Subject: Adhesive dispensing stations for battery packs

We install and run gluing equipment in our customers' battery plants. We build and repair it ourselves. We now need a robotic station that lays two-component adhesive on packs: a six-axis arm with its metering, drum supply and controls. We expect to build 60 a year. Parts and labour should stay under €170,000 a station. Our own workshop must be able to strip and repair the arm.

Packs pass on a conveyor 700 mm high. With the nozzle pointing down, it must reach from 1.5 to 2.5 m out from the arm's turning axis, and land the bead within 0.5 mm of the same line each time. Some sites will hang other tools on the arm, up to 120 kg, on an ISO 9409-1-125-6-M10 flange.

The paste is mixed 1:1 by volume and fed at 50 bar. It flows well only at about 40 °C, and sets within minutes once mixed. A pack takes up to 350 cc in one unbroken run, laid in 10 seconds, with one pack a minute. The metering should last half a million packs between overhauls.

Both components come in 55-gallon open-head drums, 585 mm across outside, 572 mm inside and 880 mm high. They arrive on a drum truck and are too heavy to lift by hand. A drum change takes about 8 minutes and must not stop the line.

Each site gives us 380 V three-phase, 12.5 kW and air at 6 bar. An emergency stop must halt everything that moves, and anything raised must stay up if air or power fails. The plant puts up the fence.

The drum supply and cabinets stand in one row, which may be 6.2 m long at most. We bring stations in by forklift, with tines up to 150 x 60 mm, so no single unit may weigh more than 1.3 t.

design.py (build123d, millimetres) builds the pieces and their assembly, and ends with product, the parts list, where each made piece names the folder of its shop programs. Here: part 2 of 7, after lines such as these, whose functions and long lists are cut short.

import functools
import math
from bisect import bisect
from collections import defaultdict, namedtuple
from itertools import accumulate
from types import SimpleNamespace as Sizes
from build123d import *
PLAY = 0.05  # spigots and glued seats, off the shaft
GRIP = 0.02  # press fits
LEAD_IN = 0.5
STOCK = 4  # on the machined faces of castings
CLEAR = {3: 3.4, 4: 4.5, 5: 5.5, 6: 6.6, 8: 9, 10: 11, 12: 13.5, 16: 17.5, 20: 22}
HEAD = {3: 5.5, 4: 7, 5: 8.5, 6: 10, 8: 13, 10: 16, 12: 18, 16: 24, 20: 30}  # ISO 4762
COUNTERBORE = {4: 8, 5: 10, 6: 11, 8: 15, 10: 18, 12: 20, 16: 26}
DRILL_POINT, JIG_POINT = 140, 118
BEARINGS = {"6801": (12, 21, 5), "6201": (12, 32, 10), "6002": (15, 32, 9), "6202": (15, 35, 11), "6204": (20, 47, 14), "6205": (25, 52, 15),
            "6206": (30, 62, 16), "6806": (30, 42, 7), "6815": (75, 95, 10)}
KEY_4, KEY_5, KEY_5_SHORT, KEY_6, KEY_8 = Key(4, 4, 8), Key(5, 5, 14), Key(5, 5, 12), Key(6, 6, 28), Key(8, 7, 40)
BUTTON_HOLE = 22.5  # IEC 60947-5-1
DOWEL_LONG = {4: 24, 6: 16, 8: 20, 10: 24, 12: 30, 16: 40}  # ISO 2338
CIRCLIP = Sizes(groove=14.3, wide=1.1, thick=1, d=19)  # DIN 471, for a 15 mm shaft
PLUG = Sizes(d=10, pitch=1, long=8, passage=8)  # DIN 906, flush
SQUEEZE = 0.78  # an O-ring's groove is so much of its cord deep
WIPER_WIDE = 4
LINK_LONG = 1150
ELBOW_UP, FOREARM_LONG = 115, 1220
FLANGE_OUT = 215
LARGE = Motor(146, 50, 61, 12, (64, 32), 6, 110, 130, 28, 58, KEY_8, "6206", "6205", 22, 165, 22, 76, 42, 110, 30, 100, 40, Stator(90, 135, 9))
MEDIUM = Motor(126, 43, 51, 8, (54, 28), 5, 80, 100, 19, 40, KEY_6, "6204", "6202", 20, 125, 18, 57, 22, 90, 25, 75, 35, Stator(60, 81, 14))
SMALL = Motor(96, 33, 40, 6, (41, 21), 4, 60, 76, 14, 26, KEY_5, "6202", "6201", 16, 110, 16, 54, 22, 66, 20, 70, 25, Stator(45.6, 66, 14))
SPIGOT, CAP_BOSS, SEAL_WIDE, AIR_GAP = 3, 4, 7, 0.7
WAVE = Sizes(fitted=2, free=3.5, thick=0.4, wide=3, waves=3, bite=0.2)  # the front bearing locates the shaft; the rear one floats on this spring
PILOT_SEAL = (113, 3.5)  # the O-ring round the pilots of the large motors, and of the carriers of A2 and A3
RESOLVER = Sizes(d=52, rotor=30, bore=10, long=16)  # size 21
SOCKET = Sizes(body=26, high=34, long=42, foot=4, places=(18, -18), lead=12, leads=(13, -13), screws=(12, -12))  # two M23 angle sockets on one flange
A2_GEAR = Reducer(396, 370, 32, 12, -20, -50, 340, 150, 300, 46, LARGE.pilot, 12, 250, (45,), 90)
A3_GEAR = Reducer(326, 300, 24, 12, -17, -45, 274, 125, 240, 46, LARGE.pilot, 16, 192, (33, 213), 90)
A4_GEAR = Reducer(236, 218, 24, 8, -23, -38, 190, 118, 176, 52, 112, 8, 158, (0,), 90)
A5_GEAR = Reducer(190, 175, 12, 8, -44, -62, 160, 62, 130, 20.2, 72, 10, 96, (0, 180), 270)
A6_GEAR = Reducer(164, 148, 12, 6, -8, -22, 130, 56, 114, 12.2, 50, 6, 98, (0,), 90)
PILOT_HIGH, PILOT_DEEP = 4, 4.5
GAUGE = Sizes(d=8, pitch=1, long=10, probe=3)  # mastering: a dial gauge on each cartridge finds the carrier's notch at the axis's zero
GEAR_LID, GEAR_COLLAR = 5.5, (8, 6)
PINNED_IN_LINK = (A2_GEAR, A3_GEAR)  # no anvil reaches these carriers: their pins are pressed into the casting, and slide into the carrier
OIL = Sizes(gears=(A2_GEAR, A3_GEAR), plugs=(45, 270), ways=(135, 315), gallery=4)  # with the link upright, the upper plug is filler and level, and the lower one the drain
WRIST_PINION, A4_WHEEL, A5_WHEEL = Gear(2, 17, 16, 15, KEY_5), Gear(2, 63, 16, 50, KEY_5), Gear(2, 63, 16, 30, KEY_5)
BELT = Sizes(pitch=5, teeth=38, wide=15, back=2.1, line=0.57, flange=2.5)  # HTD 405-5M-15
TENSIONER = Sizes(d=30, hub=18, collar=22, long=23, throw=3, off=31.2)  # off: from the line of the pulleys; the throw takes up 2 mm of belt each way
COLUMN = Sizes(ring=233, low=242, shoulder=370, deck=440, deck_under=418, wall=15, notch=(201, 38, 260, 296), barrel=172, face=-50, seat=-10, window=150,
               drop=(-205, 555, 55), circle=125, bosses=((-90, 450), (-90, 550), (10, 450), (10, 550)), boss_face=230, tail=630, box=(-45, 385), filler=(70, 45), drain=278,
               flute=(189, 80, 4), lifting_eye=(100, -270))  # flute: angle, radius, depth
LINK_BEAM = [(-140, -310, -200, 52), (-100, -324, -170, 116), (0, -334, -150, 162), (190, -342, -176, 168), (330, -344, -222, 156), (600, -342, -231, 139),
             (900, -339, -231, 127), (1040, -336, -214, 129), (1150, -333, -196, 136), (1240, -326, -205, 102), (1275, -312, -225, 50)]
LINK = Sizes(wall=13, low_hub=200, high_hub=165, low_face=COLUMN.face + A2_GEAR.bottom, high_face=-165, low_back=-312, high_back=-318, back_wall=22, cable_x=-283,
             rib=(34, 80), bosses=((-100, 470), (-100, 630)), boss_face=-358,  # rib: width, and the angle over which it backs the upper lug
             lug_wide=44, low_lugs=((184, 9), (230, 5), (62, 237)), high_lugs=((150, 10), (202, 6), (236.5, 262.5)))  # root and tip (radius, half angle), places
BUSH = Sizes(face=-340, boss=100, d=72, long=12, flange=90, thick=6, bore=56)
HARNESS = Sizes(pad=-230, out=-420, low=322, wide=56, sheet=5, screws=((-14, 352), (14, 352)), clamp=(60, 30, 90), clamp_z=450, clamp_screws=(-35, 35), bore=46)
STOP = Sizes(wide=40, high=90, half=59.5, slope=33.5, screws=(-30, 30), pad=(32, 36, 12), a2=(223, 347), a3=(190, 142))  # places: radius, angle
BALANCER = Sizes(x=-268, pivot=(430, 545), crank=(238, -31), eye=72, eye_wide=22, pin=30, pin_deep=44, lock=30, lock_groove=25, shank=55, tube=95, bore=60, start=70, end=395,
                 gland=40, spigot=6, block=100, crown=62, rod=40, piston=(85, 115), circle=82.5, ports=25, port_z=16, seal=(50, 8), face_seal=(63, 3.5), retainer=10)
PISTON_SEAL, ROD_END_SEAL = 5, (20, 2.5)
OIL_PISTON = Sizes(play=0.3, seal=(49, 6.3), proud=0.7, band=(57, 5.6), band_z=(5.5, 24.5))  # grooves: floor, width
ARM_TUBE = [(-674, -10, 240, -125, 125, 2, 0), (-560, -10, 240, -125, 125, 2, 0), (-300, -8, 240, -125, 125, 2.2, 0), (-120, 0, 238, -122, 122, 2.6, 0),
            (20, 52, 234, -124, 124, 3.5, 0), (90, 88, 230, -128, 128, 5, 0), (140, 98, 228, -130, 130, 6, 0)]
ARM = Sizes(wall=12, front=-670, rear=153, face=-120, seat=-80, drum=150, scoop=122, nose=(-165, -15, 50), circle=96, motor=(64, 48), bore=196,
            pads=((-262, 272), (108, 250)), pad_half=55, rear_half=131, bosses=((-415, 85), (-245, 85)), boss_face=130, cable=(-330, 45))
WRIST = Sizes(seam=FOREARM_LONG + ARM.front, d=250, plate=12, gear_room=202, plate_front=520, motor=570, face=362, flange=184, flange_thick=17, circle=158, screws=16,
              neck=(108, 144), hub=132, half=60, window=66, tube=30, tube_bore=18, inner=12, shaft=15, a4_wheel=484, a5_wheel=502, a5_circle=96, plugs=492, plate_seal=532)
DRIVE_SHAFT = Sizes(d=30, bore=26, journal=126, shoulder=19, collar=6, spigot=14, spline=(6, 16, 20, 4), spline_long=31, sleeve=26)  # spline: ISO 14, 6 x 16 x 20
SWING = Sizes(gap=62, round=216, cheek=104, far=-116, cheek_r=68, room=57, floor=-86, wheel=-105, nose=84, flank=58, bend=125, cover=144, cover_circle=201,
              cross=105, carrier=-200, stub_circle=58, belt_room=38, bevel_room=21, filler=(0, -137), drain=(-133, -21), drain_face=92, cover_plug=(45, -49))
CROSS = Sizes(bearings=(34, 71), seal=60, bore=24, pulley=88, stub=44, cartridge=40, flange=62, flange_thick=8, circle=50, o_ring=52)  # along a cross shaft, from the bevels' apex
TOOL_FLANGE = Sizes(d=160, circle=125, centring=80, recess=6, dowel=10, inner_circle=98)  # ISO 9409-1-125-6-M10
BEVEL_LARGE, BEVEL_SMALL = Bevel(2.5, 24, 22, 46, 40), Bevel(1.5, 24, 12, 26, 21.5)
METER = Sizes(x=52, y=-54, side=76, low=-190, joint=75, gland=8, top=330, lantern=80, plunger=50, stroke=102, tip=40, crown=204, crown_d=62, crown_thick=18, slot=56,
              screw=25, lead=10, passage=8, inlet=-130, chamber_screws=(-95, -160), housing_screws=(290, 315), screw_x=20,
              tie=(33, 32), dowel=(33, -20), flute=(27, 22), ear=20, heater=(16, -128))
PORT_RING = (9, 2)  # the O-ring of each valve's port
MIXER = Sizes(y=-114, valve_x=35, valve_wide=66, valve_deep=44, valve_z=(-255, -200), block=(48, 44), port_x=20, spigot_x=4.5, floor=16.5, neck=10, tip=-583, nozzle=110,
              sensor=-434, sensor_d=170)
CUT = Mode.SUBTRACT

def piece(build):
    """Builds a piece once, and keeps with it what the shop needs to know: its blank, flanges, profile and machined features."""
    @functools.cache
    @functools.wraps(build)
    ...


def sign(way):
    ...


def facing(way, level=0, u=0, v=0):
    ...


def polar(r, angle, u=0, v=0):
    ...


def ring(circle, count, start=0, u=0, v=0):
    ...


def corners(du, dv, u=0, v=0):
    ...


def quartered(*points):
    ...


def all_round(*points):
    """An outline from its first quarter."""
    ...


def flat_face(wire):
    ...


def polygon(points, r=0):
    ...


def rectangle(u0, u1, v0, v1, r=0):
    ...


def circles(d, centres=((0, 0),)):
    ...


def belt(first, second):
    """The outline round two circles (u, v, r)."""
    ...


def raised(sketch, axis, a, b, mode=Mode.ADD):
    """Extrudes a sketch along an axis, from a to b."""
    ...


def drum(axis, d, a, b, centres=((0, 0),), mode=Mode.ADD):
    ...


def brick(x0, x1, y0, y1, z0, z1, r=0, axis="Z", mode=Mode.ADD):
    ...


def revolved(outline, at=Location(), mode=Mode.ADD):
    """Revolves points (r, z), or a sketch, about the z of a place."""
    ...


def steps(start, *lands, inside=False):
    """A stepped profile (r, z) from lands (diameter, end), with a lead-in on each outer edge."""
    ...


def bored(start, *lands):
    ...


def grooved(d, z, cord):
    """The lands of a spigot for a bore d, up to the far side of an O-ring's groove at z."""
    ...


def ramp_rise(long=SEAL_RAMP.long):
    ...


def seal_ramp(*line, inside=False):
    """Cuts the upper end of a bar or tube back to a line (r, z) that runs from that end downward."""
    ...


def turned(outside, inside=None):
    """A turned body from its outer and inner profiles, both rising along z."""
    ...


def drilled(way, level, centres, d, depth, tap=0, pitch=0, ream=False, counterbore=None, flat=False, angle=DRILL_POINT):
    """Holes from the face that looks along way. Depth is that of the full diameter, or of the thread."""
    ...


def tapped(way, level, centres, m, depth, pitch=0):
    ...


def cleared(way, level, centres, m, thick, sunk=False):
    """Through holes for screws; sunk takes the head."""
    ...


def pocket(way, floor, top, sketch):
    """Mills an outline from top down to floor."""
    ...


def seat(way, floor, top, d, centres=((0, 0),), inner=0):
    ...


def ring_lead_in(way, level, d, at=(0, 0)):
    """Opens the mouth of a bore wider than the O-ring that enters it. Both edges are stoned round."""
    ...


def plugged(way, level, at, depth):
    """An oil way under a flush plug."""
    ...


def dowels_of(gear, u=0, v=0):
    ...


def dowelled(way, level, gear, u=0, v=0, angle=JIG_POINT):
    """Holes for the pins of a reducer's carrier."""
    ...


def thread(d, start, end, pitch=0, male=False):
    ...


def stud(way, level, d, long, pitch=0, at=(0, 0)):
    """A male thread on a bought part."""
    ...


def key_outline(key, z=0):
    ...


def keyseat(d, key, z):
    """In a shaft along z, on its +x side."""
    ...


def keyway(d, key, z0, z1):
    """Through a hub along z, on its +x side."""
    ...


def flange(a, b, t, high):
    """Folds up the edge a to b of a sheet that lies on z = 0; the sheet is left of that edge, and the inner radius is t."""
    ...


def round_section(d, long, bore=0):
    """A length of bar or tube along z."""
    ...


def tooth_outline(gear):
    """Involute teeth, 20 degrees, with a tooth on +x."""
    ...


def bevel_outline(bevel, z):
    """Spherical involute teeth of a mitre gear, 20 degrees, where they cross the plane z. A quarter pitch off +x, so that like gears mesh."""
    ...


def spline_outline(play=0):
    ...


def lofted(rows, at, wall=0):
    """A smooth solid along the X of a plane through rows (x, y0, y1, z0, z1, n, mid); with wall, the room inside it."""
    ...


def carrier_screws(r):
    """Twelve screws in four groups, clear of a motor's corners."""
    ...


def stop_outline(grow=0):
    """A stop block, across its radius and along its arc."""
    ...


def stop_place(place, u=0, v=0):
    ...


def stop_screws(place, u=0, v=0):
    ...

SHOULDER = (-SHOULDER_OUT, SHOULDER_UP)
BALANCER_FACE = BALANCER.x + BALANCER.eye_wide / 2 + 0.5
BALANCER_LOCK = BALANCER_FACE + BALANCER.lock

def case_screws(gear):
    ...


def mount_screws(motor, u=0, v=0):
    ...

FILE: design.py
# ================================================================ link arm
LINK_AXES = [(0, 0), (0, LINK_LONG)]


def hub(face, r, gear, deep):
    """Outside and inside of a link's hub, as (r, x)."""
    bore, floor = gear.body / 2, face - gear.long - gear.bottom - 6
    outside = [(0, face + STOCK), (r, face + STOCK), (r, face - 42), (bore + 16, floor), (r - 52, deep), (0, deep)]
    inside = [(0, face + STOCK), (bore - STOCK, face + STOCK), (bore - STOCK, face - 20), (bore + 2, face - 26), (bore + 2, floor), (r - 72, deep + LINK.back_wall), (0, deep + LINK.back_wall)]
    return outside, inside


def lug_rib():
    """Falls from the tip of the upper A2 lug to the hub."""
    (root, _), (tip, _), (start, _) = LINK.low_lugs
    back = [polar(r, start + share * LINK.rib[1]) for r, share in ((tip - 4, 0), ((tip + LINK.low_hub) / 2, 0.5), (LINK.low_hub - 4, 1))]
    foot = [polar(root, start + share * LINK.rib[1]) for share in (1, 0.5, 0)]
    return flat_face(Wire([Edge.make_three_point_arc(*back), Edge.make_line(back[2], foot[0]), Edge.make_three_point_arc(*foot), Edge.make_line(foot[2], back[0])]))


@piece
def make_link_arm():
    k, along = LINK, Plane(origin=(0, 0, 0), x_dir=(0, 0, 1), z_dir=(0, 1, 0))
    rows = [(s, far, near, -half, half, 9, 0) for s, far, near, half in LINK_BEAM]
    hubs = [(facing("+X"), *hub(k.low_face, k.low_hub, A2_GEAR, k.low_back)), (facing("+X", 0, 0, LINK_LONG), *hub(k.high_face, k.high_hub, A3_GEAR, k.high_back))]
    with BuildPart() as part:
        add(lofted(rows, along))
        for at, outside, _ in hubs:
            revolved(outside, at)
        raised(belt((140, -18, 62), (*BALANCER.crank, BALANCER.eye / 2)), "X", BALANCER_FACE + 12, BALANCER_FACE + 58)
        drum("X", BALANCER.eye - 16, BALANCER_FACE - STOCK, BALANCER_FACE + 20, [BALANCER.crank])
        for ((r0, root), (r1, tip), angles), face, z in ((k.low_lugs, k.low_face, 0), (k.high_lugs, k.high_face, LINK_LONG)):
            for angle in angles:
                raised(polygon([polar(r, angle + a, 0, z) for r, a in ((r0, -root), (r1, -tip), (r1, tip), (r0, root))], 6), "X", face - 6 - k.lug_wide, face - 6)
        raised(lug_rib(), "X", k.low_face - 6 - k.rib[0], k.low_face - 6)
        drum("X", 30, k.boss_face - STOCK, k.boss_face + 30, k.bosses)
        drum("X", BUSH.boss, BUSH.face - STOCK, BUSH.face + 20, LINK_AXES)
        add(lofted(rows[2:-2], along, k.wall), mode=CUT)
        for at, _, inside in hubs:
            revolved(inside, at, CUT)
        drum("X", BUSH.d - 2 * STOCK, BUSH.face - STOCK, k.cable_x, LINK_AXES, CUT)
        for face, r, gear, z in ((k.low_face, k.low_hub, A2_GEAR, 0), (k.high_face, k.high_hub, A3_GEAR, LINK_LONG)):
            seat("+X", face, face + STOCK, 2 * r + 6, [(0, z)], inner=gear.body - 50)
            seat("+X", face - 26, face, gear.body, [(0, z)])
            tapped("+X", face, [(u, v + z) for u, v in case_screws(gear)], gear.m, 25)
        seat("-X", k.boss_face, k.boss_face - STOCK, 36, k.bosses)
        tapped("-X", k.boss_face, k.bosses, 8, 14)
        seat("-X", BUSH.face, BUSH.face - STOCK, BUSH.boss + 6, LINK_AXES)
        seat("-X", BUSH.face + BUSH.long + 1, BUSH.face, BUSH.d, LINK_AXES)
        seat("-X", BALANCER_FACE, BALANCER_FACE - STOCK, BALANCER.eye + 8, [BALANCER.crank])
        drilled("-X", BALANCER_FACE, [BALANCER.crank], BALANCER.pin, BALANCER.pin_deep + 20, ream=True)
        tapped("-Z", BALANCER.crank[1] - BALANCER.eye / 2 - 1, [(BALANCER_LOCK, BALANCER.crank[0])], 8, 28)
    return part.part


@piece
def make_harness_bush():
    b = BUSH
    with BuildSketch() as wall:
        Polygon((b.bore / 2, b.thick), (b.bore / 2, -b.long), (b.d / 2 - PLAY, -b.long), (b.d / 2 - PLAY, 0), (b.flange / 2, 0), (b.flange / 2, b.thick), align=None)
        fillet(wall.vertices().group_by(Axis.X)[0], 5)
    with BuildPart() as part:
        revolved(wall.sketch)
    return part.part


@piece
def make_harness_bracket():
    """Reaches from the column, under the counterbalance, to the harness's clamp."""
    h, t, half = HARNESS, HARNESS.sheet, HARNESS.wide / 2
    inner, outer, screws = h.pad - 2 * t, h.out + 2 * t, [(y, z - h.low) for y, z in h.screws]
    with BuildPart() as part:
        brick(outer, inner, -half, half, 0, t)
        flange((inner, -half), (inner, half), t, COLUMN.shoulder - h.low)
        flange((outer, half), (outer, -half), t, h.clamp_z + h.clamp[2] / 2 + 5 - h.low)
        drum("X", CLEAR[8], h.pad - t, h.pad, screws, CUT)
        drum("X", 14, h.out, h.out + t, screws, CUT)  # for the driver
        drum("X", CLEAR[6], h.out, h.out + t, [(0, h.clamp_z + z - h.low) for z in h.clamp_screws], CUT)
    return part.part


@piece
def make_harness_clamp():
    deep, wide, high = HARNESS.clamp
    with BuildPart() as part:
        brick(0, deep, -wide / 2, wide / 2, -high / 2, high / 2, 6, "Y")
        drum("Y", HARNESS.bore, -wide / 2, wide / 2, [(deep / 2, 0)], CUT)
        tapped("-X", 0, [(0, z) for z in HARNESS.clamp_screws], 6, 17)
    return part.part


# ================================================================ counterbalance: along z from its rear pivot, +y up
BALANCER_SPAN = Vector(0, SHOULDER[0] + BALANCER.crank[0] - BALANCER.pivot[0], SHOULDER[1] + BALANCER.crank[1] - BALANCER.pivot[1])
BALANCER_ROD_LONG = round(BALANCER_SPAN.length - BALANCER.shank - BALANCER.piston[1] - 1)
GLAND_SCREWS = ring(BALANCER.circle, 8, 22.5)


@piece
def make_balancer_tube():
    long = BALANCER.end - BALANCER.start
    with BuildPart() as part:
        round_section(BALANCER.tube, long, BALANCER.bore)
        seal_ramp((BALANCER.bore / 2 + ramp_rise(3), long), (BALANCER.bore / 2, long - 3), inside=True)
        tapped("+Z", long, GLAND_SCREWS, 6, 19)
    return part.part


@piece
def make_balancer_cap():
    b = BALANCER
    with BuildPart() as part:
        turned(steps(b.shank, (b.tube, b.start), (b.bore - 2 * PLAY, b.piston[0])))
        tapped("-Z", b.shank, [(0, 0)], 24, 19, 2)
        drilled("-Z", b.shank, [(0, -23)], 4, b.piston[0] - b.shank + 1)  # vents the room behind the piston
    return part.part


@piece
def make_balancer_gland():
    b, half, (ring_bore, cord) = BALANCER, BALANCER.block / 2, BALANCER.face_seal
    ports = [(-b.ports, b.port_z), (b.ports, b.port_z)]
    with BuildPart() as part:
        brick(-half, half, -half, b.crown, -b.spigot, b.gland, 10)
        seat("-Z", 0, -b.spigot, 190, inner=b.bore - 2 * PLAY)
        seat("-Z", round(SQUEEZE * cord, 1), 0, ring_bore + 2 * cord + 0.2, inner=b.bore - 2 * PLAY)
        drilled("-Z", -b.spigot, [(0, 0)], b.rod + 0.1, b.gland + b.spigot + 1, ream=True)
        drilled("-Z", -b.spigot, [(x, 0) for x, _ in ports], 5, b.spigot + b.port_z + 2)
        seat("+Z", b.gland - b.seal[1], b.gland, b.seal[0])
        cleared("+Z", b.gland, GLAND_SCREWS, 6, b.gland)
        tapped("+Y", b.crown, ports, 16, 10, 1.5)
        drilled("+Y", b.crown, ports, 6, b.crown + 2)
        tapped("-X", -half, [(0, b.port_z)], 12, 10, 1.5)  # burst disc
        drilled("-X", -half, [(0, b.port_z)], 5, half - b.ports)
    return part.part


@piece
def make_seal_retainer():
    """Backs the rod seal and carries the wiper; the gland's screws hold it."""
    b = BALANCER
    with BuildPart() as part:
        turned(steps(0, (b.tube, b.retainer)), bored(0, (b.rod + 0.2, b.retainer - WIPER_WIDE), (b.rod + 8, b.retainer)))
        cleared("+Z", b.retainer, GLAND_SCREWS, 6, b.retainer)
    return part.part


@piece
def make_piston(bore, long, play, *grooves):
    """With its grooves (floor, width, middle), a screw into the rod's end, and the recess of the O-ring that seals this screw."""
    ring_bore, cord = ROD_END_SEAL
    lands = [land for floor, wide, z in grooves for land in ((bore - play, z - wide / 2), (floor, z + wide / 2))]
    with BuildPart() as part:
        turned(steps(0, *lands, (bore - play, long)), bored(0, (COUNTERBORE[16], 17), (CLEAR[16], long - SQUEEZE * cord), (ring_bore + 2 * cord + 0.2, long)))
    return part.part


@piece
def make_guide_band():
    floor, wide = OIL_PISTON.band
    with BuildPart() as part:
        drum("Z", BALANCER.bore - PLAY, 0.1, wide - 0.1)
        drum("Z", floor, 0, wide, mode=CUT)
        brick(0, BALANCER.bore, -1, 1, 0, wide, mode=CUT)
    return part.part


@piece
def make_rod(d, long, low, high, ramp=0):
    """Ground bar, tapped at both ends: (thread, pitch). Ramp: the length of the lead-in where a seal goes on over its upper end."""
    with BuildPart() as part:
        round_section(d, long)
        if ramp:
            seal_ramp((d / 2 - ramp_rise(ramp), long), (d / 2, long - ramp))
        tapped("-Z", 0, [(0, 0)], low[0], 32, low[1])
        tapped("+Z", long, [(0, 0)], high[0], 32, high[1])
    return part.part


@piece
def make_balancer_pin():
    """A set screw stands in its groove."""
    b, neck = BALANCER, BALANCER.eye_wide + 1
    with BuildPart() as part:
        turned(steps(-b.pin_deep, (b.pin + GRIP, -b.lock - 4.25), (b.lock_groove, 4.25 - b.lock), (b.pin + GRIP, neck), (b.pin + 12, neck + 8)))
    return part.part


# ================================================================ arm housing
A3_CARRIER_SCREWS = carrier_screws(ARM.circle)
WRIST_SHAFTS = [(ARM.motor[0], ARM.motor[1]), (-ARM.motor[0], ARM.motor[1])]


def scoop(grow):
    return belt((0, 0, ARM.scoop + grow), (*ARM.nose[:2], ARM.nose[2] + grow))


@piece
def make_arm_housing():
    a, axis = ARM, [(0, ELBOW_UP)]
    motors = [(x, ELBOW_UP + z) for x, z in WRIST_SHAFTS]
    rear = (-a.rear_half, a.rear_half, motors[0][1] - 66, motors[0][1] + 66)
    with BuildPart() as room:
        add(lofted([(a.front + 38, *ARM_TUBE[0][1:]), *ARM_TUBE[1:-1], (a.rear - 26, *ARM_TUBE[-1][1:])], Plane.YZ, a.wall))
        raised(scoop(a.wall), "X", -200, 200, CUT)
    with BuildPart() as part:
        add(lofted(ARM_TUBE, Plane.YZ))
        drum("X", 2 * a.drum, a.face - STOCK, a.seat + STOCK)
        brick(*rear[:2], a.rear - 28, a.rear + STOCK, *rear[2:], 8, "Y")
        for y, top in a.pads:
            brick(-a.pad_half, a.pad_half, y - 18, y + 18, 205, top + STOCK, 8)
        drum("X", 32, 100, a.boss_face + STOCK, a.bosses)
        add(room.part, mode=CUT)
        raised(stop_place(STOP.a3) * polygon(stop_outline(3), 6), "X", a.face - STOCK, a.face + 34)  # pad of the A3 stop
        raised(scoop(0), "X", a.seat + STOCK, 200, CUT)
        drum("Y", a.bore - 2 * STOCK, a.front - STOCK, a.front + 45, axis, CUT)
        drum("Y", MEDIUM.pilot - 2 * STOCK, a.rear - 30, a.rear + STOCK, motors, CUT)
        drum("X", LARGE.pilot - 2 * STOCK, a.face - STOCK, a.seat + STOCK, mode=CUT)
        drum("Z", a.cable[1], -30, 40, [(0, a.cable[0])], CUT)
        seat("-X", a.face, a.face - 12, A3_GEAR.flange + 6)
        seat("-X", a.seat, a.face, A3_GEAR.pilot)  # one bore centres the reducer and the motor
        dowelled("-X", a.face, A3_GEAR)
        pocket("-X", a.face, a.face - 12, stop_place(STOP.a3) * polygon(stop_outline(6), 6))
        tapped("-X", a.face, stop_screws(STOP.a3), 16, 30)
        seat("+X", a.seat, a.seat + STOCK, 2 * a.scoop - 22)
        cleared("+X", a.seat, A3_CARRIER_SCREWS, 16, a.seat - a.face, sunk=True)
        tapped("+X", a.seat, mount_screws(LARGE), LARGE.mount_m, 24)
        seat("+X", a.boss_face, a.boss_face + STOCK, 38, a.bosses)
        tapped("+X", a.boss_face, a.bosses, 8, 10)
        seat("-Y", a.front, a.front - STOCK, WRIST.d + 8, axis, inner=a.bore - 50)
        seat("-Y", a.front + 40, a.front, a.bore, axis)
        tapped("-Y", a.front, [(u, v + ELBOW_UP) for u, v in case_screws(A4_GEAR)], A4_GEAR.m, 28)
        pocket("+Y", a.rear, a.rear + STOCK, rectangle(*[v + g for v, g in zip(rear, (-6, 6, -6, 6))], 11))
        seat("+Y", a.rear - 6, a.rear, MEDIUM.pilot, motors)
        tapped("+Y", a.rear, [p for m in motors for p in mount_screws(MEDIUM, *m)], MEDIUM.mount_m, 18)
        for y, top in a.pads:
            pocket("+Z", top, top + STOCK, rectangle(-60, 60, y - 23, y + 23, 11))
            tapped("+Z", top, [(-38, y), (38, y)], 8, 15)
    return part.part


@piece
def make_cable_bracket():
    with BuildPart() as part:
        raised(polygon([(50, -16), (50, 16), (-4, 16), (-4, 130), (-46, 130), (-54, 16), (-54, -16)], 5), "Z", 0, 3)
        drum("Z", CLEAR[8], 0, 3, [(-38, 0), (38, 0)], CUT)
        raised(belt((-25, 50, 8), (-25, 108, 8)), "Z", 0, 3, CUT)
    return part.part


# ================================================================ in-line wrist; turned pieces have z along +y
A4_FLANGE = WRIST.face - A4_GEAR.bottom
NECK_SCREWS = ring(WRIST.circle, WRIST.screws, 180 / WRIST.screws)
A5_CARRIER_SCREWS = ring(WRIST.a5_circle, 8, 22.5)
STUB_SCREWS = ring(SWING.stub_circle, 4, 45)
CARTRIDGE_SCREWS = ring(CROSS.circle, 3)
COVER_SCREWS = ring(SWING.cover_circle, 3, 180)
CHEEK_SCREWS = [polar(SWING.cheek_r - 5.5, a) for a in (-50, 50)] + [polar(SWING.cheek_r - 5.5, a, -SWING.cross) for a in (130, 230)] + [(-SWING.cross / 2, s * (SWING.cheek_r - 12)) for s in (1, -1)]
FLANGE_SCREWS = ring(TOOL_FLANGE.inner_circle, 12, 15)
TOOL_SCREWS = ring(TOOL_FLANGE.circle, 6)
TOOL_DOWELS = ring(TOOL_FLANGE.circle, 1, 90)
TUBE_BEARING_Y = BEVEL_LARGE.hub_end + 2
TUBE_KEY_Y, SMALL_KEY_Z = BEVEL_LARGE.hub_end - KEY_5_SHORT.length / 2, BEVEL_SMALL.near + 5
TENSIONER_AT = (-SWING.cross / 2, -TENSIONER.off)
TENSIONER_SCREW = [(TENSIONER_AT[0] + TENSIONER.throw, TENSIONER_AT[1])]
PLATE_SHAFTS = [(x, -z) for x, z in WRIST_SHAFTS]


@piece
def make_gear_case():
    w, top = WRIST, WRIST.seam - WRIST.plate
    with BuildPart() as part:
        turned([(w.d / 2 - 5, A4_FLANGE), (w.d / 2 - 3, A4_FLANGE + 2), (w.d / 2, A4_FLANGE + 60), (w.d / 2, top - LEAD_IN), (w.d / 2 - LEAD_IN, top)],
               bored(A4_FLANGE, (A4_GEAR.body, w.a4_wheel - 6), (w.gear_room, top)))
        cleared("+Z", top, case_screws(A4_GEAR), A4_GEAR.m, 72)
        cleared("-Z", A4_FLANGE, case_screws(A4_GEAR), A4_GEAR.m, 72)
        for way in ("+Y", "-Y"):
            plugged(way, sign(way) * w.d / 2, (0, w.plugs), (w.d - w.gear_room) / 2 + 1)
    return part.part

@piece
def make_gear_plate():
    w, (_, outer, wide) = WRIST, BEARINGS["6002"]
    with BuildPart() as part:
        turned(steps(w.plate_front, *grooved(w.gear_room, w.plate_seal, 3.5), (w.gear_room - PLAY, w.seam - w.plate), (w.d, w.seam), (ARM.bore - PLAY, w.motor)),
               bored(w.plate_front, (BEARINGS["6806"][1], w.plate_front + BEARINGS["6806"][2]), (36, w.motor - SPIGOT - 1), (SMALL.pilot, w.motor)))
        cleared("+Z", w.seam, case_screws(A4_GEAR), A4_GEAR.m, w.plate)
        drilled("+Z", w.motor, PLATE_SHAFTS, CROSS.bore, w.motor - w.plate_front + 1, ream=True)
        seat("+Z", w.motor - wide, w.motor, outer, PLATE_SHAFTS)
        tapped("+Z", w.motor, mount_screws(SMALL), SMALL.mount_m, 12)
        seat("-Z", w.plate_front + wide, w.plate_front, outer, PLATE_SHAFTS)
    return part.part


@piece
def make_gear(gear):
    with BuildPart() as part:
        raised(tooth_outline(gear), "Z", 0, gear.wide)
        revolved([(0, 0), *bored(0, (gear.bore - GRIP, gear.wide)), (0, gear.wide)], mode=CUT)
        keyway(gear.bore, gear.key, 0, gear.wide)
    return part.part


@piece
def make_keyed_shaft(d, long, *keys):
    """Bar, ground to k5, with keyseats (key, place)."""
    with BuildPart() as part:
        round_section(d + GRIP / 2, long)
        for key, z in keys:
            keyseat(d, key, z)
    return part.part


@piece
def make_cross_shaft():
    """Ground to k5 for its bearings, and stepped down for the mitre gear."""
    with BuildPart() as part:
        turned(steps(BEVEL_SMALL.near, (WRIST.inner, BEVEL_SMALL.hub_end + 1), (WRIST.shaft + GRIP / 2, CROSS_END)))
        keyseat(WRIST.inner, KEY_4, SMALL_KEY_Z)
        keyseat(WRIST.shaft, KEY_5, CROSS_END - 9)
    return part.part


@piece
def make_pinion_shaft(start):
    """The front end of a connecting shaft. Its shoulder and a circlip hold it in the gear plate's two bearings."""
    w, s, end = WRIST, DRIVE_SHAFT, start + DRIVE_SHAFT.journal
    with BuildPart() as part:
        turned(steps(start, (w.shaft + GRIP / 2, w.plate_front - CIRCLIP.wide), (CIRCLIP.groove, w.plate_front), (w.shaft + GRIP / 2, w.motor), (s.shoulder, w.motor + 4),
                     (s.d, end - s.spigot), (s.bore - 2 * PLAY, end)))
        keyseat(w.shaft, KEY_5, start + WRIST_PINION.wide / 2)
    return part.part


TUBE_LONG = WRIST.plate_front + BEARINGS["6806"][2] - BEVEL_LARGE.near


@piece
def make_tube_shaft():
    with BuildPart() as part:
        turned([((WRIST.tube + GRIP / 2) / 2, z) for z in (0, TUBE_LONG)], bored(0, BEARINGS["6801"][1:], (WRIST.tube_bore, TUBE_LONG)))
        keyseat(WRIST.tube, KEY_5_SHORT, TUBE_KEY_Y - BEVEL_LARGE.near)
        keyseat(WRIST.tube, KEY_5, WRIST.a5_wheel + A5_WHEEL.wide / 2 - BEVEL_LARGE.near)
    return part.part


@piece
def make_wrist_body():
    w, front = WRIST, -WRIST.hub / 2
    under, tube_seat = w.face - w.flange_thick, BEARINGS["6806"]
    with BuildPart() as part:
        revolved([(0, 0), (w.neck[0] / 2, 0), (w.neck[0] / 2, 110), (w.neck[0] / 2 + 6, 190), (w.neck[1] / 2 - 4, under - 14), (w.neck[1] / 2 - 2, under - STOCK), (w.flange / 2, under - STOCK),
                  (w.flange / 2, w.face + STOCK), (0, w.face + STOCK)], facing("+Y"))
        drum("X", w.hub, -w.half - STOCK, w.half + STOCK)
        revolved([(0, 0), (18, 0), (18, 62), (42, 90), (42, 170), (52, under - 10), (52, w.face + STOCK), (0, w.face + STOCK)], facing("+Y"), CUT)
        drum("X", w.window, -34, w.half + STOCK, mode=CUT)
        drum("X", CROSS.stub - 2 * STOCK, -w.half - STOCK, 0, mode=CUT)
        drum("Y", w.window - 2 * STOCK, front + 24, 0, mode=CUT)
        seat("+Y", w.face, w.face + STOCK, w.flange + 6)
        seat("+Y", w.face - PILOT_DEEP, w.face, A4_GEAR.pilot)
        dowelled("+Y", w.face, A4_GEAR, angle=DRILL_POINT)
        drilled("+Y", w.face, NECK_SCREWS, CLEAR[10], w.flange_thick + STOCK + 1)
        seat("-Y", TUBE_BEARING_Y, front, w.window)
        drilled("-Y", TUBE_BEARING_Y, [(0, 0)], tube_seat[1], tube_seat[2], ream=True, flat=True)
        seat("+X", w.half, w.half + STOCK, w.hub + 6)
        seat("+X", w.half - PILOT_DEEP, w.half, A5_GEAR.pilot)
        dowelled("+X", w.half, A5_GEAR, angle=DRILL_POINT)
        tapped("+X", w.half, A5_CARRIER_SCREWS, 10, 22)
        seat("-X", -w.half, -w.half - STOCK, w.hub + 6)
        seat("-X", -31, -w.half, CROSS.stub)
        ring_lead_in("-X", -w.half, CROSS.stub)
        tapped("-X", -w.half, STUB_SCREWS, 5, 14)
        for way in ("+Z", "-Z"):
            plugged(way, sign(way) * w.hub / 2, (0, 0), (w.hub - w.window) / 2 + 2)
    return part.part


@piece
def make_wrist_plug():
    with BuildPart() as part:
        turned(steps(0, (WRIST.window + GRIP, 8)))
    return part.part


@piece
def make_support_stub():
    c, (bore, _, _), (_, outer, wide) = CROSS, BEARINGS["6815"], BEARINGS["6002"]
    (near, far), end = c.bearings, c.bearings[1] + wide
    with BuildPart() as part:
        turned(steps(near, *grooved(c.stub, c.o_ring, 2.5), (c.stub - PLAY, WRIST.half), (bore + GRIP / 2, end)), bored(near, (outer, near + wide), (c.bore, far), (outer, end)))
        cleared("+Z", end, STUB_SCREWS, 5, end - WRIST.half, sunk=True)
    return part.part


@piece
def make_bearing_cartridge():
    """Holds the second cross shaft both ways."""
    c, (_, outer, wide), end = CROSS, BEARINGS["6002"], -SWING.floor
    near, far = c.bearings
    with BuildPart() as part:
        turned(steps(near, *grooved(c.cartridge, c.o_ring, 2.5), (c.cartridge - PLAY, end - c.flange_thick), (c.flange, end)), bored(near, (outer, near + wide), (c.bore, far), (outer, end)))
        cleared("+Z", end, CARTRIDGE_SCREWS, 4, c.flange_thick, sunk=True)
    return part.part


def cheek_outline(r):
    return belt((0, 0, r), (-SWING.cross, 0, r))


@piece
def make_swing_frame():
    s, face = SWING, SWING.carrier - A6_GEAR.bottom
    slant = math.radians(180 - s.bend)
    flank = lambda z: -(s.flank + z * math.cos(slant)) / math.sin(slant)
    wedge = [(flank(4), 4), (flank(s.nose), s.nose), (face - STOCK, s.nose), (face - STOCK, -s.nose), (flank(s.nose), -s.nose), (flank(4), -4)]
    cartridge = s.floor + CROSS.flange_thick
    with BuildPart() as part:
        raised(polygon(wedge), "X", -s.gap, s.gap)
        brick(s.gap, s.nose + 2, face - STOCK, 0, -s.nose, s.nose)
        brick(-s.nose - 2, -s.gap, face - STOCK, -s.cross, -s.nose, s.nose)
        brick(-s.nose - 2, s.nose + 2, face - STOCK, 0, -s.nose, s.nose, 46, "Y", Mode.INTERSECT)
        drum("X", s.round, s.gap, s.cheek + STOCK)
        drum("X", 30, s.gap, s.drain_face, [s.drain])
        raised(cheek_outline(s.cheek_r), "X", s.far - STOCK, -s.gap)
        drum("X", A5_GEAR.body - 2 * STOCK, s.gap, s.cheek + STOCK, mode=CUT)
        drum("X", BEARINGS["6815"][1] - 12, s.far - STOCK, -s.gap, mode=CUT)
        drum("X", 2 * s.room - 2 * STOCK - 6, s.far - STOCK, s.floor - STOCK, [(0, 0), (-s.cross, 0)], CUT)
        drum("Y", A6_GEAR.body - 2 * STOCK, face - STOCK, s.carrier + A6_GEAR.long - STOCK, mode=CUT)
        drum("Y", 58 - 2 * STOCK, face, s.bevel_room - s.cross - STOCK, mode=CUT)
        seat("+X", s.cheek, s.cheek + STOCK, s.round + 6, inner=A5_GEAR.body - 50)
        seat("+X", s.gap - 1, s.cheek, A5_GEAR.body)
        tapped("+X", s.cheek, case_screws(A5_GEAR), A5_GEAR.m, 20)
        tapped("+X", s.cheek, COVER_SCREWS, 4, 13)
        pocket("-X", s.far, s.far - STOCK, cheek_outline(s.cheek_r + 4))
        seat("-X", s.floor, s.far, 2 * s.room, [(0, 0), (-s.cross, 0)])
        seat("-X", -s.gap - 3, s.floor, BEARINGS["6815"][1])
        pocket("-X", s.floor, s.far, cheek_outline(s.belt_room))
        seat("-X", s.floor, s.far, TENSIONER.d + 2 * TENSIONER.throw + 2, TENSIONER_SCREW)
        tapped("-X", s.floor, TENSIONER_SCREW, 6, 14)
        seat("-X", cartridge, s.floor, CROSS.flange + 1, [(-s.cross, 0)])
        seat("-X", -18, cartridge, CROSS.cartridge, [(-s.cross, 0)])
        ring_lead_in("-X", cartridge, CROSS.cartridge, (-s.cross, 0))
        tapped("-X", cartridge, [(-s.cross - y, z) for y, z in CARTRIDGE_SCREWS], 4, 10)
        tapped("-X", s.far, CHEEK_SCREWS, 4, 13)
        seat("-Y", face, face - STOCK, 240)
        seat("-Y", s.carrier + A6_GEAR.long + 1, face, A6_GEAR.body)
        seat("-Y", s.bevel_room - s.cross, s.carrier + A6_GEAR.long + 1, 58)
        tapped("-Y", face, case_screws(A6_GEAR), A6_GEAR.m, 14)
        plugged("+Z", s.nose, s.filler, s.nose - 27)
        plugged("+X", s.drain_face, s.drain, s.drain_face - 14)
    return part.part


@piece
def make_wrist_cover():
    s, r = SWING, SWING.round / 2
    with BuildPart() as part:
        turned([(r - LEAD_IN, s.cheek), (r, s.cheek + LEAD_IN), (r, s.cover - 14), (r - 2, s.cover - 9), (r - 7, s.cover - 5), (r - 35, s.cover - 2), (r - 70, s.cover)],
               bored(s.cheek, (A5_GEAR.flange + 1, s.cover - 10), (0, s.cover)))
        drilled("+Z", s.cover, COVER_SCREWS, CLEAR[4], s.cover - s.cheek + 1, counterbore=(COUNTERBORE[4], 20))
        seat("+Z", s.cover - 2.5, s.cover, 28, [s.cover_plug])
        tapped("+Z", s.cover - 2.5, [s.cover_plug], PLUG.d, PLUG.long + 3, PLUG.pitch)
        drilled("+Y", r, [(0, WRIST.half - (A5_GEAR.top + A5_GEAR.bottom) / 2)], 12, r - A5_GEAR.flange / 2 + 1)  # over the gauge cartridge
    return part.part


@piece
def make_cheek_cover():
    with BuildPart() as part:
        raised(cheek_outline(SWING.cheek_r), "Z", 0, 5)
        cleared("+Z", 5, CHEEK_SCREWS, 4, 5)
    return part.part


@piece
def make_tool_flange():
    t, thick = TOOL_FLANGE, FLANGE_OUT + SWING.carrier
    with BuildPart() as part:
        turned(steps(0, (t.d, thick)), bored(0, (A6_GEAR.pilot, PILOT_DEEP), (0, thick - t.recess), (t.centring, thick)))
        cleared("+Z", thick, FLANGE_SCREWS, 8, thick, sunk=True)
        tapped("+Z", thick, TOOL_SCREWS, 10, thick + 3)
        drilled("+Z", thick, TOOL_DOWELS, t.dowel, thick + 1, ream=True)
        drilled("+Z", thick, dowels_of(A6_GEAR), A6_GEAR.dowel + PLAY, thick + 1, ream=True)
    return part.part


# ================================================================ servo motors: the mounting face is z = 0, the shaft points to +z
LEAD_WAY = SOCKET.leads[0] + SOCKET.lead / 2 + 1  # half the width of the leads' way past the brake


def motor_levels(m):
    back = -m.shield - m.housing
    cap = back - m.back
    return Sizes(back=back, cap=cap, brake=cap - m.brake, resolver=cap - m.brake - 6, end=cap - m.cap, front_bearing=-m.shield - SPIGOT,
                 rear_bearing=back + SPIGOT - BEARINGS[m.rear][2], key=m.end_long - 4 - m.key.length / 2, sockets=cap - 18)


def motor_octagon(m):
    short = 2 * m.mount - math.ceil(HEAD[m.mount_m] / math.sqrt(2)) - 1 - m.side / 2
    return polygon(all_round((m.side / 2, short), (short, m.side / 2)), 4)


def housing_outline(m):
    half = m.side / 2
    return all_round((half, m.notch - 3), (half - 3, m.notch), (m.notch + 2, m.notch), (m.notch, m.notch + 2), (m.notch, half - 3), (m.notch - 3, half))


def stack_start(m):
    return (m.housing - m.stator.stack) / 2


def brake_screws(m):
    return ring(m.brake_d - 10, 3, 90)


def lead_hole(m):
    return [(0, 6 - m.brake_d / 2)]


@piece
def make_motor_shield(m):
    bore, outer, wide = BEARINGS[m.front]
    with BuildPart() as part:
        brick(-m.side / 2, m.side / 2, -m.side / 2, m.side / 2, -m.shield - SPIGOT, SPIGOT, 8)
        seat("+Z", 0, SPIGOT, 1.5 * m.side + 30, inner=m.pilot - PLAY)
        if m == LARGE:
            seat("+Z", -round(SQUEEZE * PILOT_SEAL[1], 1), 0, PILOT_SEAL[0] + 2 * PILOT_SEAL[1] + 0.2, inner=m.pilot - PLAY)
        seat("+Z", -m.shield - SPIGOT - 0.5, SPIGOT, bore + 12)
        cleared("+Z", 0, mount_screws(m), m.mount_m, m.shield + SPIGOT)
        cleared("+Z", 0, quartered(m.tie), m.tie_m, m.shield + SPIGOT, sunk=True)
        seat("-Z", -m.shield, -m.shield - SPIGOT, 1.5 * m.side + 30, inner=m.bore - PLAY)
        seat("-Z", wide - m.shield - SPIGOT, -m.shield - SPIGOT, outer)
    return part.part


@piece
def make_motor_housing(m):
    with BuildPart() as part:
        raised(polygon(housing_outline(m)), "Z", 0, m.housing)
        revolved([(0, 0), *bored(0, (m.bore, m.housing)), (0, m.housing)], mode=CUT)
        tapped("+Z", m.housing, quartered(m.tie), m.tie_m, 18)
        tapped("-Z", 0, quartered(m.tie), m.tie_m, 18)
    return part.part


@piece
def make_motor_back(m):
    bore, outer, wide = BEARINGS[m.rear]
    with BuildPart() as part:
        raised(motor_octagon(m), "Z", -m.back, SPIGOT)
        seat("+Z", 0, SPIGOT, 1.2 * m.side + 30, inner=m.bore - PLAY)
        seat("+Z", SPIGOT - wide - WAVE.fitted, SPIGOT, outer + GRIP)  # G7: the outer ring slides
        seat("+Z", -m.back - 0.5, SPIGOT - wide - WAVE.fitted, bore + 12)
        cleared("+Z", 0, quartered(m.tie), m.tie_m, m.back)
        drilled("+Z", SPIGOT, lead_hole(m), 9, m.back + SPIGOT + 1)
        tapped("-Z", -m.back, brake_screws(m), 4, 10)
    return part.part


@piece
def make_motor_cap(m):
    z = motor_levels(m)
    with BuildPart() as part:
        raised(motor_octagon(m), "Z", z.end, z.cap)
        seat("+Z", z.resolver, z.cap, m.brake_d + 4)
        seat("+Z", z.resolver - RESOLVER.long - 1, z.resolver, RESOLVER.d + PLAY)
        seat("-Z", z.end + CAP_BOSS, z.end, 1.2 * m.side + 30, inner=m.pilot - 10)
        cleared("-Z", z.end + CAP_BOSS, quartered(m.tie), m.tie_m, m.cap - CAP_BOSS, sunk=True)
        drilled("-Y", -m.side / 2, [(x, z.sockets) for x in SOCKET.leads], SOCKET.lead, m.side / 2 - math.sqrt((m.brake_d / 2 + 2) ** 2 - LEAD_WAY ** 2) + 1)
        tapped("-Y", -m.side / 2, socket_screws(m), 4, 9)
    return part.part


def socket_places(m):
    return [(x, motor_levels(m).sockets) for x in SOCKET.places]


def socket_screws(m):
    return [(0, motor_levels(m).sockets + along) for along in SOCKET.screws]


@piece
def make_motor_shaft(m):
    z, front, rear = motor_levels(m), BEARINGS[m.front][0], BEARINGS[m.rear][0]
    with BuildPart() as part:
        turned(steps(z.resolver - RESOLVER.long + 1, (RESOLVER.bore + GRIP, z.resolver), (rear - 1 + GRIP, z.cap), (rear + GRIP / 2, z.back + SPIGOT),
                     (front + 5 + GRIP, z.front_bearing), (front + GRIP / 2, SPIGOT), (m.end, m.end_long)))
        keyseat(m.end, m.key, z.key)
    return part.part


@piece
def make_stator(m):
    inner, r, coils, low = m.stator.bore / 2, m.bore / 2 - PLAY / 2, m.stator.coils, stack_start(m)
    high = low + m.stator.stack
    with BuildPart() as part:
        revolved([(inner, low), (inner + 2, low - coils), (r - 4, low - coils), (r - 4, low), (r, low), (r, high), (r - 4, high), (r - 4, high + coils),
                  (inner + 2, high + coils), (inner, high)])
    return part.part


@piece
def make_ring(bore, d, long):
    with BuildPart() as part:
        revolved(steps(0, (d, long)) + bored(0, (bore, long))[::-1])
    return part.part


@piece
def make_wave_spring(seat_d):
    """One turn with a gap; its crests reach into the bearing's ring by their preload."""
    w, r, count = WAVE, seat_d / 2 - 0.4, 8 * WAVE.waves
    lift = lambda k: (w.fitted + w.bite - w.thick) * (1 - math.cos(math.pi * k / 4)) / 2
    with BuildPart() as part:
        loft([Rot(0, 0, 356 * k / count) * (Plane.XZ * rectangle(r - w.wide, r, lift(k), lift(k) + w.thick)) for k in range(count + 1)], ruled=True)
    return part.part


@piece
def make_brake(m):
    with BuildPart() as part:
        drum("Z", m.brake_d, 0, m.brake)
        drum("Z", BEARINGS[m.rear][0] + 12, 0, m.brake, mode=CUT)
        drum("Z", CLEAR[4], 0, m.brake, brake_screws(m), CUT)
        brick(-LEAD_WAY, LEAD_WAY, -m.brake_d / 2, 12 - m.brake_d / 2, 0, m.brake, mode=CUT)
    return part.part


@piece
def make_motor_socket():
    s, middle = SOCKET, SOCKET.high - SOCKET.body / 2
    half, barrels = s.places[0] + s.body / 2, [(x, middle) for x in s.places]
    with BuildPart() as part:
        brick(-half, half, -s.screws[0] - 5, s.screws[0] + 5, 0, s.foot, 4)
        for x in s.places:
            brick(x - s.body / 2, x + s.body / 2, -s.body / 2, s.body / 2, s.foot, s.high, 5)
        drum("Y", s.body - 3, 0, s.long, barrels)
        drum("Y", s.body, s.long - 18, s.long - 4, barrels)
        drum("Z", s.lead, 0, middle, [(x, 0) for x in s.leads], CUT)
        drum("Z", CLEAR[4], 0, s.foot, [(0, y) for y in s.screws], CUT)
    return part.part


# ================================================================ bought parts of the arm
def rim_place(gear, angle):
    """On the rim of a reducer's flange, with z outward."""
    return Rot(0, 0, angle) * facing("+X", gear.flange / 2, 0, (gear.top + gear.bottom) / 2)


@piece
def make_reducer_case(gear, lid=False, access=()):
    g, r = gear, gear.carrier / 2 + 0.1
    with BuildPart() as part:
        drum("Z", g.body - PLAY, -g.long - GEAR_LID * lid, -4)
        drum("Z", g.flange, g.bottom, g.top)
        revolved([(0, 0), (r, 0), (r, -12), (r + 4, -12), (r + 4, 10 - g.long), (r, 10 - g.long), (r, -g.long - 0.5), (0, -g.long - 0.5)], mode=CUT)
        drum("Z", CLEAR[g.m], g.bottom, g.top, case_screws(g), CUT)
        inner, level = r - 2 - g.flange / 2, (g.top + g.bottom) / 2
        for angle, plug, way in [(g.gauge, GAUGE, GAUGE.probe)] + [(a, PLUG, PLUG.passage) for a in OIL.plugs if g in OIL.gears]:
            port = rim_place(g, angle)
            revolved([(0, 0), (plug.d / 2, 0), (plug.d / 2, -plug.long - 2), (way / 2, -plug.long - 2), (way / 2, inner), (0, inner)], port, CUT)
            thread(plug.d, port.position, (port * Pos(0, 0, -plug.long - 2)).position, plug.pitch)
        if g in OIL.gears:
            drum("Z", 2 * (r + 4 + OIL.gallery), level - 5, level + 5, mode=CUT)
        elif lid:
            drum("Z", g.hollow, -g.long - GEAR_LID, -g.long, mode=CUT)
        if access:
            drum("Z", COUNTERBORE[10], -g.long - GEAR_LID, -g.long, access, CUT)
    return part.part


@piece
def make_reducer_carrier(gear, screws, m, through=False):
    g, r, (collar, wide) = gear, gear.carrier / 2, GEAR_COLLAR
    with BuildPart() as part:
        revolved([(g.hollow / 2, 0), (r, 0), (r, -12.1), (r + 4, -12.1), (r + 4, 10.1 - g.long), (r, 10.1 - g.long), (r, -g.long), (g.hollow / 2, -g.long)])
        drum("Z", g.hollow + collar + 0.1, -(g.long + wide) / 2 - 0.1, -(g.long - wide) / 2 + 0.1, mode=CUT)
        revolved(steps(-1, (g.pilot - PLAY, PILOT_HIGH))[2:] + [(g.hollow / 2, PILOT_HIGH), (g.hollow / 2, 0), ((g.pilot - PLAY) / 2, 0)])
        sliding = g in PINNED_IN_LINK
        drum("Z", g.dowel + PLAY * sliding, -DOWEL_LONG[g.dowel] / 2 - LEAD_IN * sliding, 0, dowels_of(g), CUT)
        level = (g.top + g.bottom) / 2
        raised(Rot(0, 0, g.gauge) * polygon([(r - 1, 0), (r + 5, -3), (r + 5, 3)]), "Z", level - 2, level + 2, CUT)  # the mastering notch
        if g in OIL.gears:
            raised(circles(PILOT_SEAL[0] + 2 * PILOT_SEAL[1] + 0.2).cut(circles(g.pilot - PLAY)), "Z", -round(SQUEEZE * PILOT_SEAL[1], 1), 0, CUT)
            for angle in OIL.ways:
                extrude(rim_place(g, angle) * circles(PLUG.passage), amount=-g.flange / 2, mode=CUT)
        if through:
            cleared("-Z", -g.long, screws, m, g.long, sunk=True)
        else:
            tapped("+Z", 0, screws, m, 2 * m + 2)
    return part.part


@piece
def make_input_gear(gear):
    """Takes the shaft of a large motor, whose face is z = 0."""
    with BuildPart() as part:
        drum("Z", gear.hollow - 0.2, 8, 40 + gear.long - 0.5)
        drum("Z", LARGE.end - GRIP, 8, LARGE.end_long + 1, mode=CUT)
        keyway(LARGE.end, LARGE.key, 8, LARGE.end_long + 1)
    return part.part


@piece
def make_input_shaft(gear, middle, d, bore, long, key, z, shoulder=0):
    """Runs in its own bearing in the carrier, whose middle lies at that z. Its gear is keyed and set in retaining compound; a bevel gear bears on the shoulder."""
    collar, wide = GEAR_COLLAR
    with BuildPart() as part:
        drum("Z", d - PLAY, 0, long)
        drum("Z", gear.hollow + collar, middle - wide / 2, middle + wide / 2)
        if shoulder:
            drum("Z", d + 5, shoulder, shoulder + 4)
        if bore:
            drum("Z", bore, 0, long, mode=CUT)
        keyseat(d, key, z)
    return part.part


@piece
def make_bevel(bevel, bore, key, key_z):
    """Its cone's apex is the origin. The F8 bore is set in retaining compound; the keyway is slotted from the hub and stops short of the toe."""
    b, r = bevel, bore / 2 + GRIP
    far, tip = b.module * b.teeth / 2, b.module / math.sqrt(2)
    with BuildPart() as part:
        loft([bevel_outline(b, z) for z in (b.near - 1, b.hub_end + 1)], ruled=True)
        revolved([(r, b.near), (far + tip, b.near), (far + tip, far - tip), (far - 2.5 * tip, far + 2.5 * tip), (b.hub / 2, far + 2.5 * tip), (b.hub / 2, b.hub_end),
                  (r + 0.3, b.hub_end), (r, b.hub_end - 0.3)], mode=Mode.INTERSECT)
        keyway(bore, key, key_z - key.length / 2 - 0.1, b.hub_end)
    return part.part


PULLEY_R = BELT.pitch * BELT.teeth / math.pi / 2 - BELT.line


@piece
def make_pulley():
    """With one flange: the two pulleys guide the belt from opposite sides."""
    wide = BELT.wide + 2 * BELT.flange
    with BuildPart() as part:
        drum("Z", 2 * PULLEY_R, 0, wide)
        drum("Z", 3.2, 0, wide, ring(2 * PULLEY_R - 1.1, BELT.teeth), CUT)
        drum("Z", 2 * PULLEY_R + 7, 0, BELT.flange - 0.5)
        revolved([(0, 0), *bored(0, (WRIST.shaft - GRIP, wide)), (0, wide)], mode=CUT)
        keyway(WRIST.shaft, KEY_5, 0, wide)
    return part.part


def belt_outline(grow):
    """Round both pulleys and in under the tensioner's roller."""
    r, roller, (u, v) = PULLEY_R + grow, TENSIONER.d / 2 + BELT.back - grow, (-SWING.cross / 2, TENSIONER.off)
    dip = math.degrees(math.asin((r + roller) / math.hypot(u, v)) - math.atan2(v, -u))
    arcs = [[polar(r, a) for a in (-90, 0, 90 + dip)], [polar(roller, a, u, v) for a in (dip - 90, -90, -90 - dip)], [polar(r, a, -SWING.cross) for a in (90 - dip, 180, 270)]]
    return flat_face(Wire([edge for arc, after in zip(arcs, arcs[1:] + arcs) for edge in (Edge.make_three_point_arc(*arc), Edge.make_line(arc[2], after[0]))]))


@piece
def make_tensioner_hub():
    """Turned by its hexagon about the screw, which then clamps it."""
    t = TENSIONER
    with BuildPart() as part:
        drum("Z", t.collar, 0, 2)
        drum("Z", t.hub, 2, t.long - 2)
        raised(polygon(ring(t.collar + 3.4, 6)), "Z", t.long - 2, t.long)
        drum("Z", CLEAR[6], 0, t.long, [(t.throw, 0)], CUT)
    return part.part


@piece
def make_belt():
    """Its back."""
    with BuildPart() as part:
        raised(belt_outline(BELT.back), "Z", 0, BELT.wide)
        raised(belt_outline(0), "Z", 0, BELT.wide, CUT)
    return part.part


@piece
def make_spline_stub():
    """The rear end of a connecting shaft; its cone finds the motor's sleeve."""
    s, (_, root, tip, _), end = DRIVE_SHAFT, DRIVE_SHAFT.spline, DRIVE_SHAFT.collar + DRIVE_SHAFT.spline_long
    with BuildPart() as part:
        raised(spline_outline(), "Z", s.collar, end)
        revolved([(0, 0), (tip, 0), (tip / 2 + 1, end - 8), (root / 2 - 3, end), (0, end)], mode=Mode.INTERSECT)
        drum("Z", s.d, 0, s.collar)
        drum("Z", s.bore - 2 * PLAY, -s.spigot, 0)
    return part.part


@piece
def make_spline_sleeve():
    """Keyed to the motor's shaft; the spline slides in through a funnel."""
    s, m, tip = DRIVE_SHAFT, MEDIUM, DRIVE_SHAFT.spline[2]
    long = s.sleeve + m.end_long - 4
    with BuildPart() as part:
        drum("Z", 36, 0, long)
        raised(spline_outline(PLAY), "Z", 0, s.sleeve, CUT)
        revolved([(0, 0), (tip / 2 + 4, 0), (tip / 2 - 3, 6), (0, 6)], mode=CUT)
        drum("Z", m.end - GRIP, s.sleeve, long, mode=CUT)
        keyway(m.end, m.key, s.sleeve, long)
    return part.part


@piece
def make_circlip():
    with BuildPart() as part:
        drum("Z", CIRCLIP.d, 0, CIRCLIP.thick)
        drum("Z", CIRCLIP.groove, 0, CIRCLIP.thick, mode=CUT)
        brick(0, CIRCLIP.d, -1, 1, 0, CIRCLIP.thick, mode=CUT)
    return part.part


@piece
def make_flush_plug(d, long, pitch):
    with BuildPart() as part:
        stud("-Z", 0, d, long, pitch)
        raised(polygon(ring(0.58 * d, 6)), "Z", -long / 2, 0, CUT)
    return part.part


@piece
def make_coupling(d, first, second):
    """A keyed sleeve; each end is (bore, depth, key)."""
    long = first[1] + second[1]
    with BuildPart() as part:
        drum("Z", d, 0, long)
        for (bore, _, key), (z0, z1) in ((first, (0, first[1])), (second, (first[1], long))):
            drum("Z", bore - GRIP, z0, z1, mode=CUT)
            keyway(bore, key, z0, z1)
    return part.part


@piece
def make_key(key):
    with BuildPart() as part:
        raised(key_outline(key), "X", 0, key.h)
    return part.part


@piece
def make_bearing_ring(size, outer):
    bore, d, wide = BEARINGS[size]
    gap, edge = 0.05 * outer, 0.3
    land, race = bore / 2 + 0.16 * (d - bore) + gap, bore / 2 + 0.36 * (d - bore) + gap
    r, lean = (d / 2, -edge) if outer else (bore / 2, edge)
    with BuildPart() as part:
        revolved([(land, 0), (land, 0.3 * wide - gap), (race, 0.3 * wide - gap), (race, 0.7 * wide + gap), (land, 0.7 * wide + gap), (land, wide),
                  (r + lean, wide), (r, wide - edge), (r, edge), (r + lean, 0)])
    return part.part


@piece
def make_screw_plug(head, d, long, pitch):
    with BuildPart() as part:
        drum("Z", head, 0, 4)
        stud("-Z", 0, d, long, pitch)
        raised(polygon(ring(0.4 * head, 6)), "Z", 1, 4, CUT)
    return part.part


@piece
def make_o_ring(bore, cord):
    with BuildPart() as part:
        Torus((bore + cord) / 2, cord / 2)
    return part.part


@piece
def make_screw(m, long):
    with BuildPart() as part:
        revolved([(0, -long), (m / 2 - 0.5, -long), (m / 2, 0.5 - long), (m / 2, 0), (HEAD[m] / 2, 0), (HEAD[m] / 2, 0.9 * m), (HEAD[m] / 2 - 0.1 * m, m), (0, m)])
        raised(polygon(ring(0.96 * m, 6)), "Z", 0.45 * m, m, CUT)
    return part.part


@piece
def make_button_screw(long):
    with BuildPart() as part:
        revolved([(0, -long), (2, -long), (2.5, 0.5 - long), (2.5, 0), (4.75, 0), (4.75, 0.4), (4.3, 1.1), (1.9, 2.75), (0, 2.75)])
        raised(polygon(ring(3.4, 6)), "Z", 1, 3, CUT)
    return part.part


@piece
def make_pin(d, long):
    with BuildPart() as part:
        revolved([(0, 0), (0.4 * d, 0), (d / 2, 0.1 * d), (d / 2, long - 0.1 * d), (0.4 * d, long), (0, long)])
    return part.part


def relieved(d, land, start, end):
    """Leaves a pin two lands that bear along y."""
    for s in (1, -1):
        raised(polygon([(s * land / 2, d / 2), (s * d * 3 / 8, 0), (s * land / 2, -d / 2), (s * d, -d / 2), (s * d, d / 2)]), "Z", start, end, CUT)


@piece
def make_diamond_pin():
    """Round in the top plate; above it, relieved along the line of the two pins."""
    with BuildPart() as part:
        add(make_pin(12 + 2 * GRIP, 36))
        relieved(12, 3, 22, 36)
    return part.part


@piece
def make_carrier_pin(d):
    """A round shank, and a head that is relieved toward the reducer's pilot, so that it only clocks the carrier."""
    long, shank, tip = DOWEL_LONG[d], d / 2 + GRIP / 2, d / 10
    with BuildPart() as part:
        revolved([(0, 0), (shank - tip, 0), (shank, tip), (shank, long / 2), (d / 2, long / 2), (d / 2, long - tip), (d / 2 - tip, long), (0, long)])
        relieved(d, d / 6, long / 2, long)
    return part.part


@piece
def make_spacer(m, long):
    with BuildPart() as part:
        raised(polygon(ring(2 * m, 6)), "Z", 0, long)
        stud("-Z", 0, m, 2 * m + 1 if m > 3 else 3)
        tapped("+Z", long, [(0, 0)], m, min(12, long - 3))
    return part.part


@piece
def make_post(long):
    with BuildPart() as part:
        raised(polygon(ring(10, 6)), "Z", 0, long)
        tapped("+Z", long, [(0, 0)], 5, 10)
        tapped("-Z", 0, [(0, 0)], 5, 10)
    return part.part


@piece
def make_rod_end():
    b = BALANCER
    with BuildPart() as part:
        drum("X", b.eye, -b.eye_wide / 2, b.eye_wide / 2)
        revolved([(0, 20), (10, 20), (10, 38), (17, 44), (17, b.shank), (0, b.shank)])
        stud("+Z", b.shank, 24, 16, 2)
        drum("X", b.pin + 0.08, -b.eye_wide, b.eye_wide, mode=CUT)
    return part.part


@piece
def make_accumulator():
    with BuildSketch() as egg:
        with BuildLine():
            Polyline((0, 0), (13, 0), (13, 88), (20, 88))
            ThreePointArc((20, 88), (50, 108), (62, 142))
            Line((62, 142), (62, 178))
            ThreePointArc((62, 178), (48, 216), (14, 236))
            Polyline((14, 236), (14, 256), (0, 256), (0, 0))
        make_face()
    with BuildPart() as part:
        drum("Z", 30, 0, 34)
        drum("Z", 12, 34, 56)  # filling and bleed valve
        drum("Z", 18, 56, 72)
        revolved(egg.sketch, Pos(0, 0, 18) * Rot(-66, 0, 0))
        stud("-Z", 0, 16, 8, 1.5)
    return part.part


@piece
def make_gauge():
    with BuildPart() as part:
        drum("Z", 18, 0, 40)
        revolved([(0, -6), (28, -6), (31, -2), (31, 22), (0, 22)], Pos(0, -4, 38) * Rot(45, 0, 0))
        stud("-Z", 0, 16, 8, 1.5)
    return part.part


@piece
def make_panel_part(d, high, behind=24, hole=BUTTON_HOLE, bore=0, insert=None):
    """A round body on a threaded neck: lamp, lock, gland or socket. The panel's face is z = 0."""
    with BuildPart() as part:
        revolved([(0, 0), (d / 2, 0), (d / 2, 0.7 * high), (0.42 * d, high), (0, high)])
        stud("-Z", 0, hole - 0.5, behind, 1.5)
        if bore:
            drum("Z", bore, -behind, high, mode=CUT)
        if insert:
            drum("Z", bore, *insert)
    return part.part


@piece
def make_ring_nut(hole):
    with BuildPart() as part:
        raised(polygon(ring(1.4 * hole, 6)), "Z", 0, 5)
        drum("Z", hole - 0.5, 0, 5, mode=CUT)
        thread(hole - 0.5, (0, 0, 0), (0, 0, 5), 1.5)
    return part.part

# ================================================================ metering head; the pieces of one meter stand on its axis
METER_BACK = METER.side / 2
METER_XS = (-METER.x, METER.x)
CHAMBER_SCREWS = [(s * METER.screw_x, z) for s in (1, -1) for z in METER.chamber_screws]
HOUSING_SCREWS = [(s * METER.screw_x, z) for s in (1, -1) for z in METER.housing_screws]
SOLENOID_SCREWS = [(114, -10), (114, 80)]
INLET_SCREWS = corners(16, 14, 0, METER.inlet)
TIE_SCREWS = corners(*METER.tie)
METER_DOWELS = [METER.dowel, (-METER.dowel[0], -METER.dowel[1])]
PORT_RECESS = (PORT_RING[0] + 2 * PORT_RING[1] + 0.2, 1.5)
INLET_AIR = [(8, METER.inlet + z) for z in (70, 44)]
OUTLET_AIR = [(1 - MIXER.valve_deep / 2, MIXER.valve_z[1] + z) for z in (34, 16)]
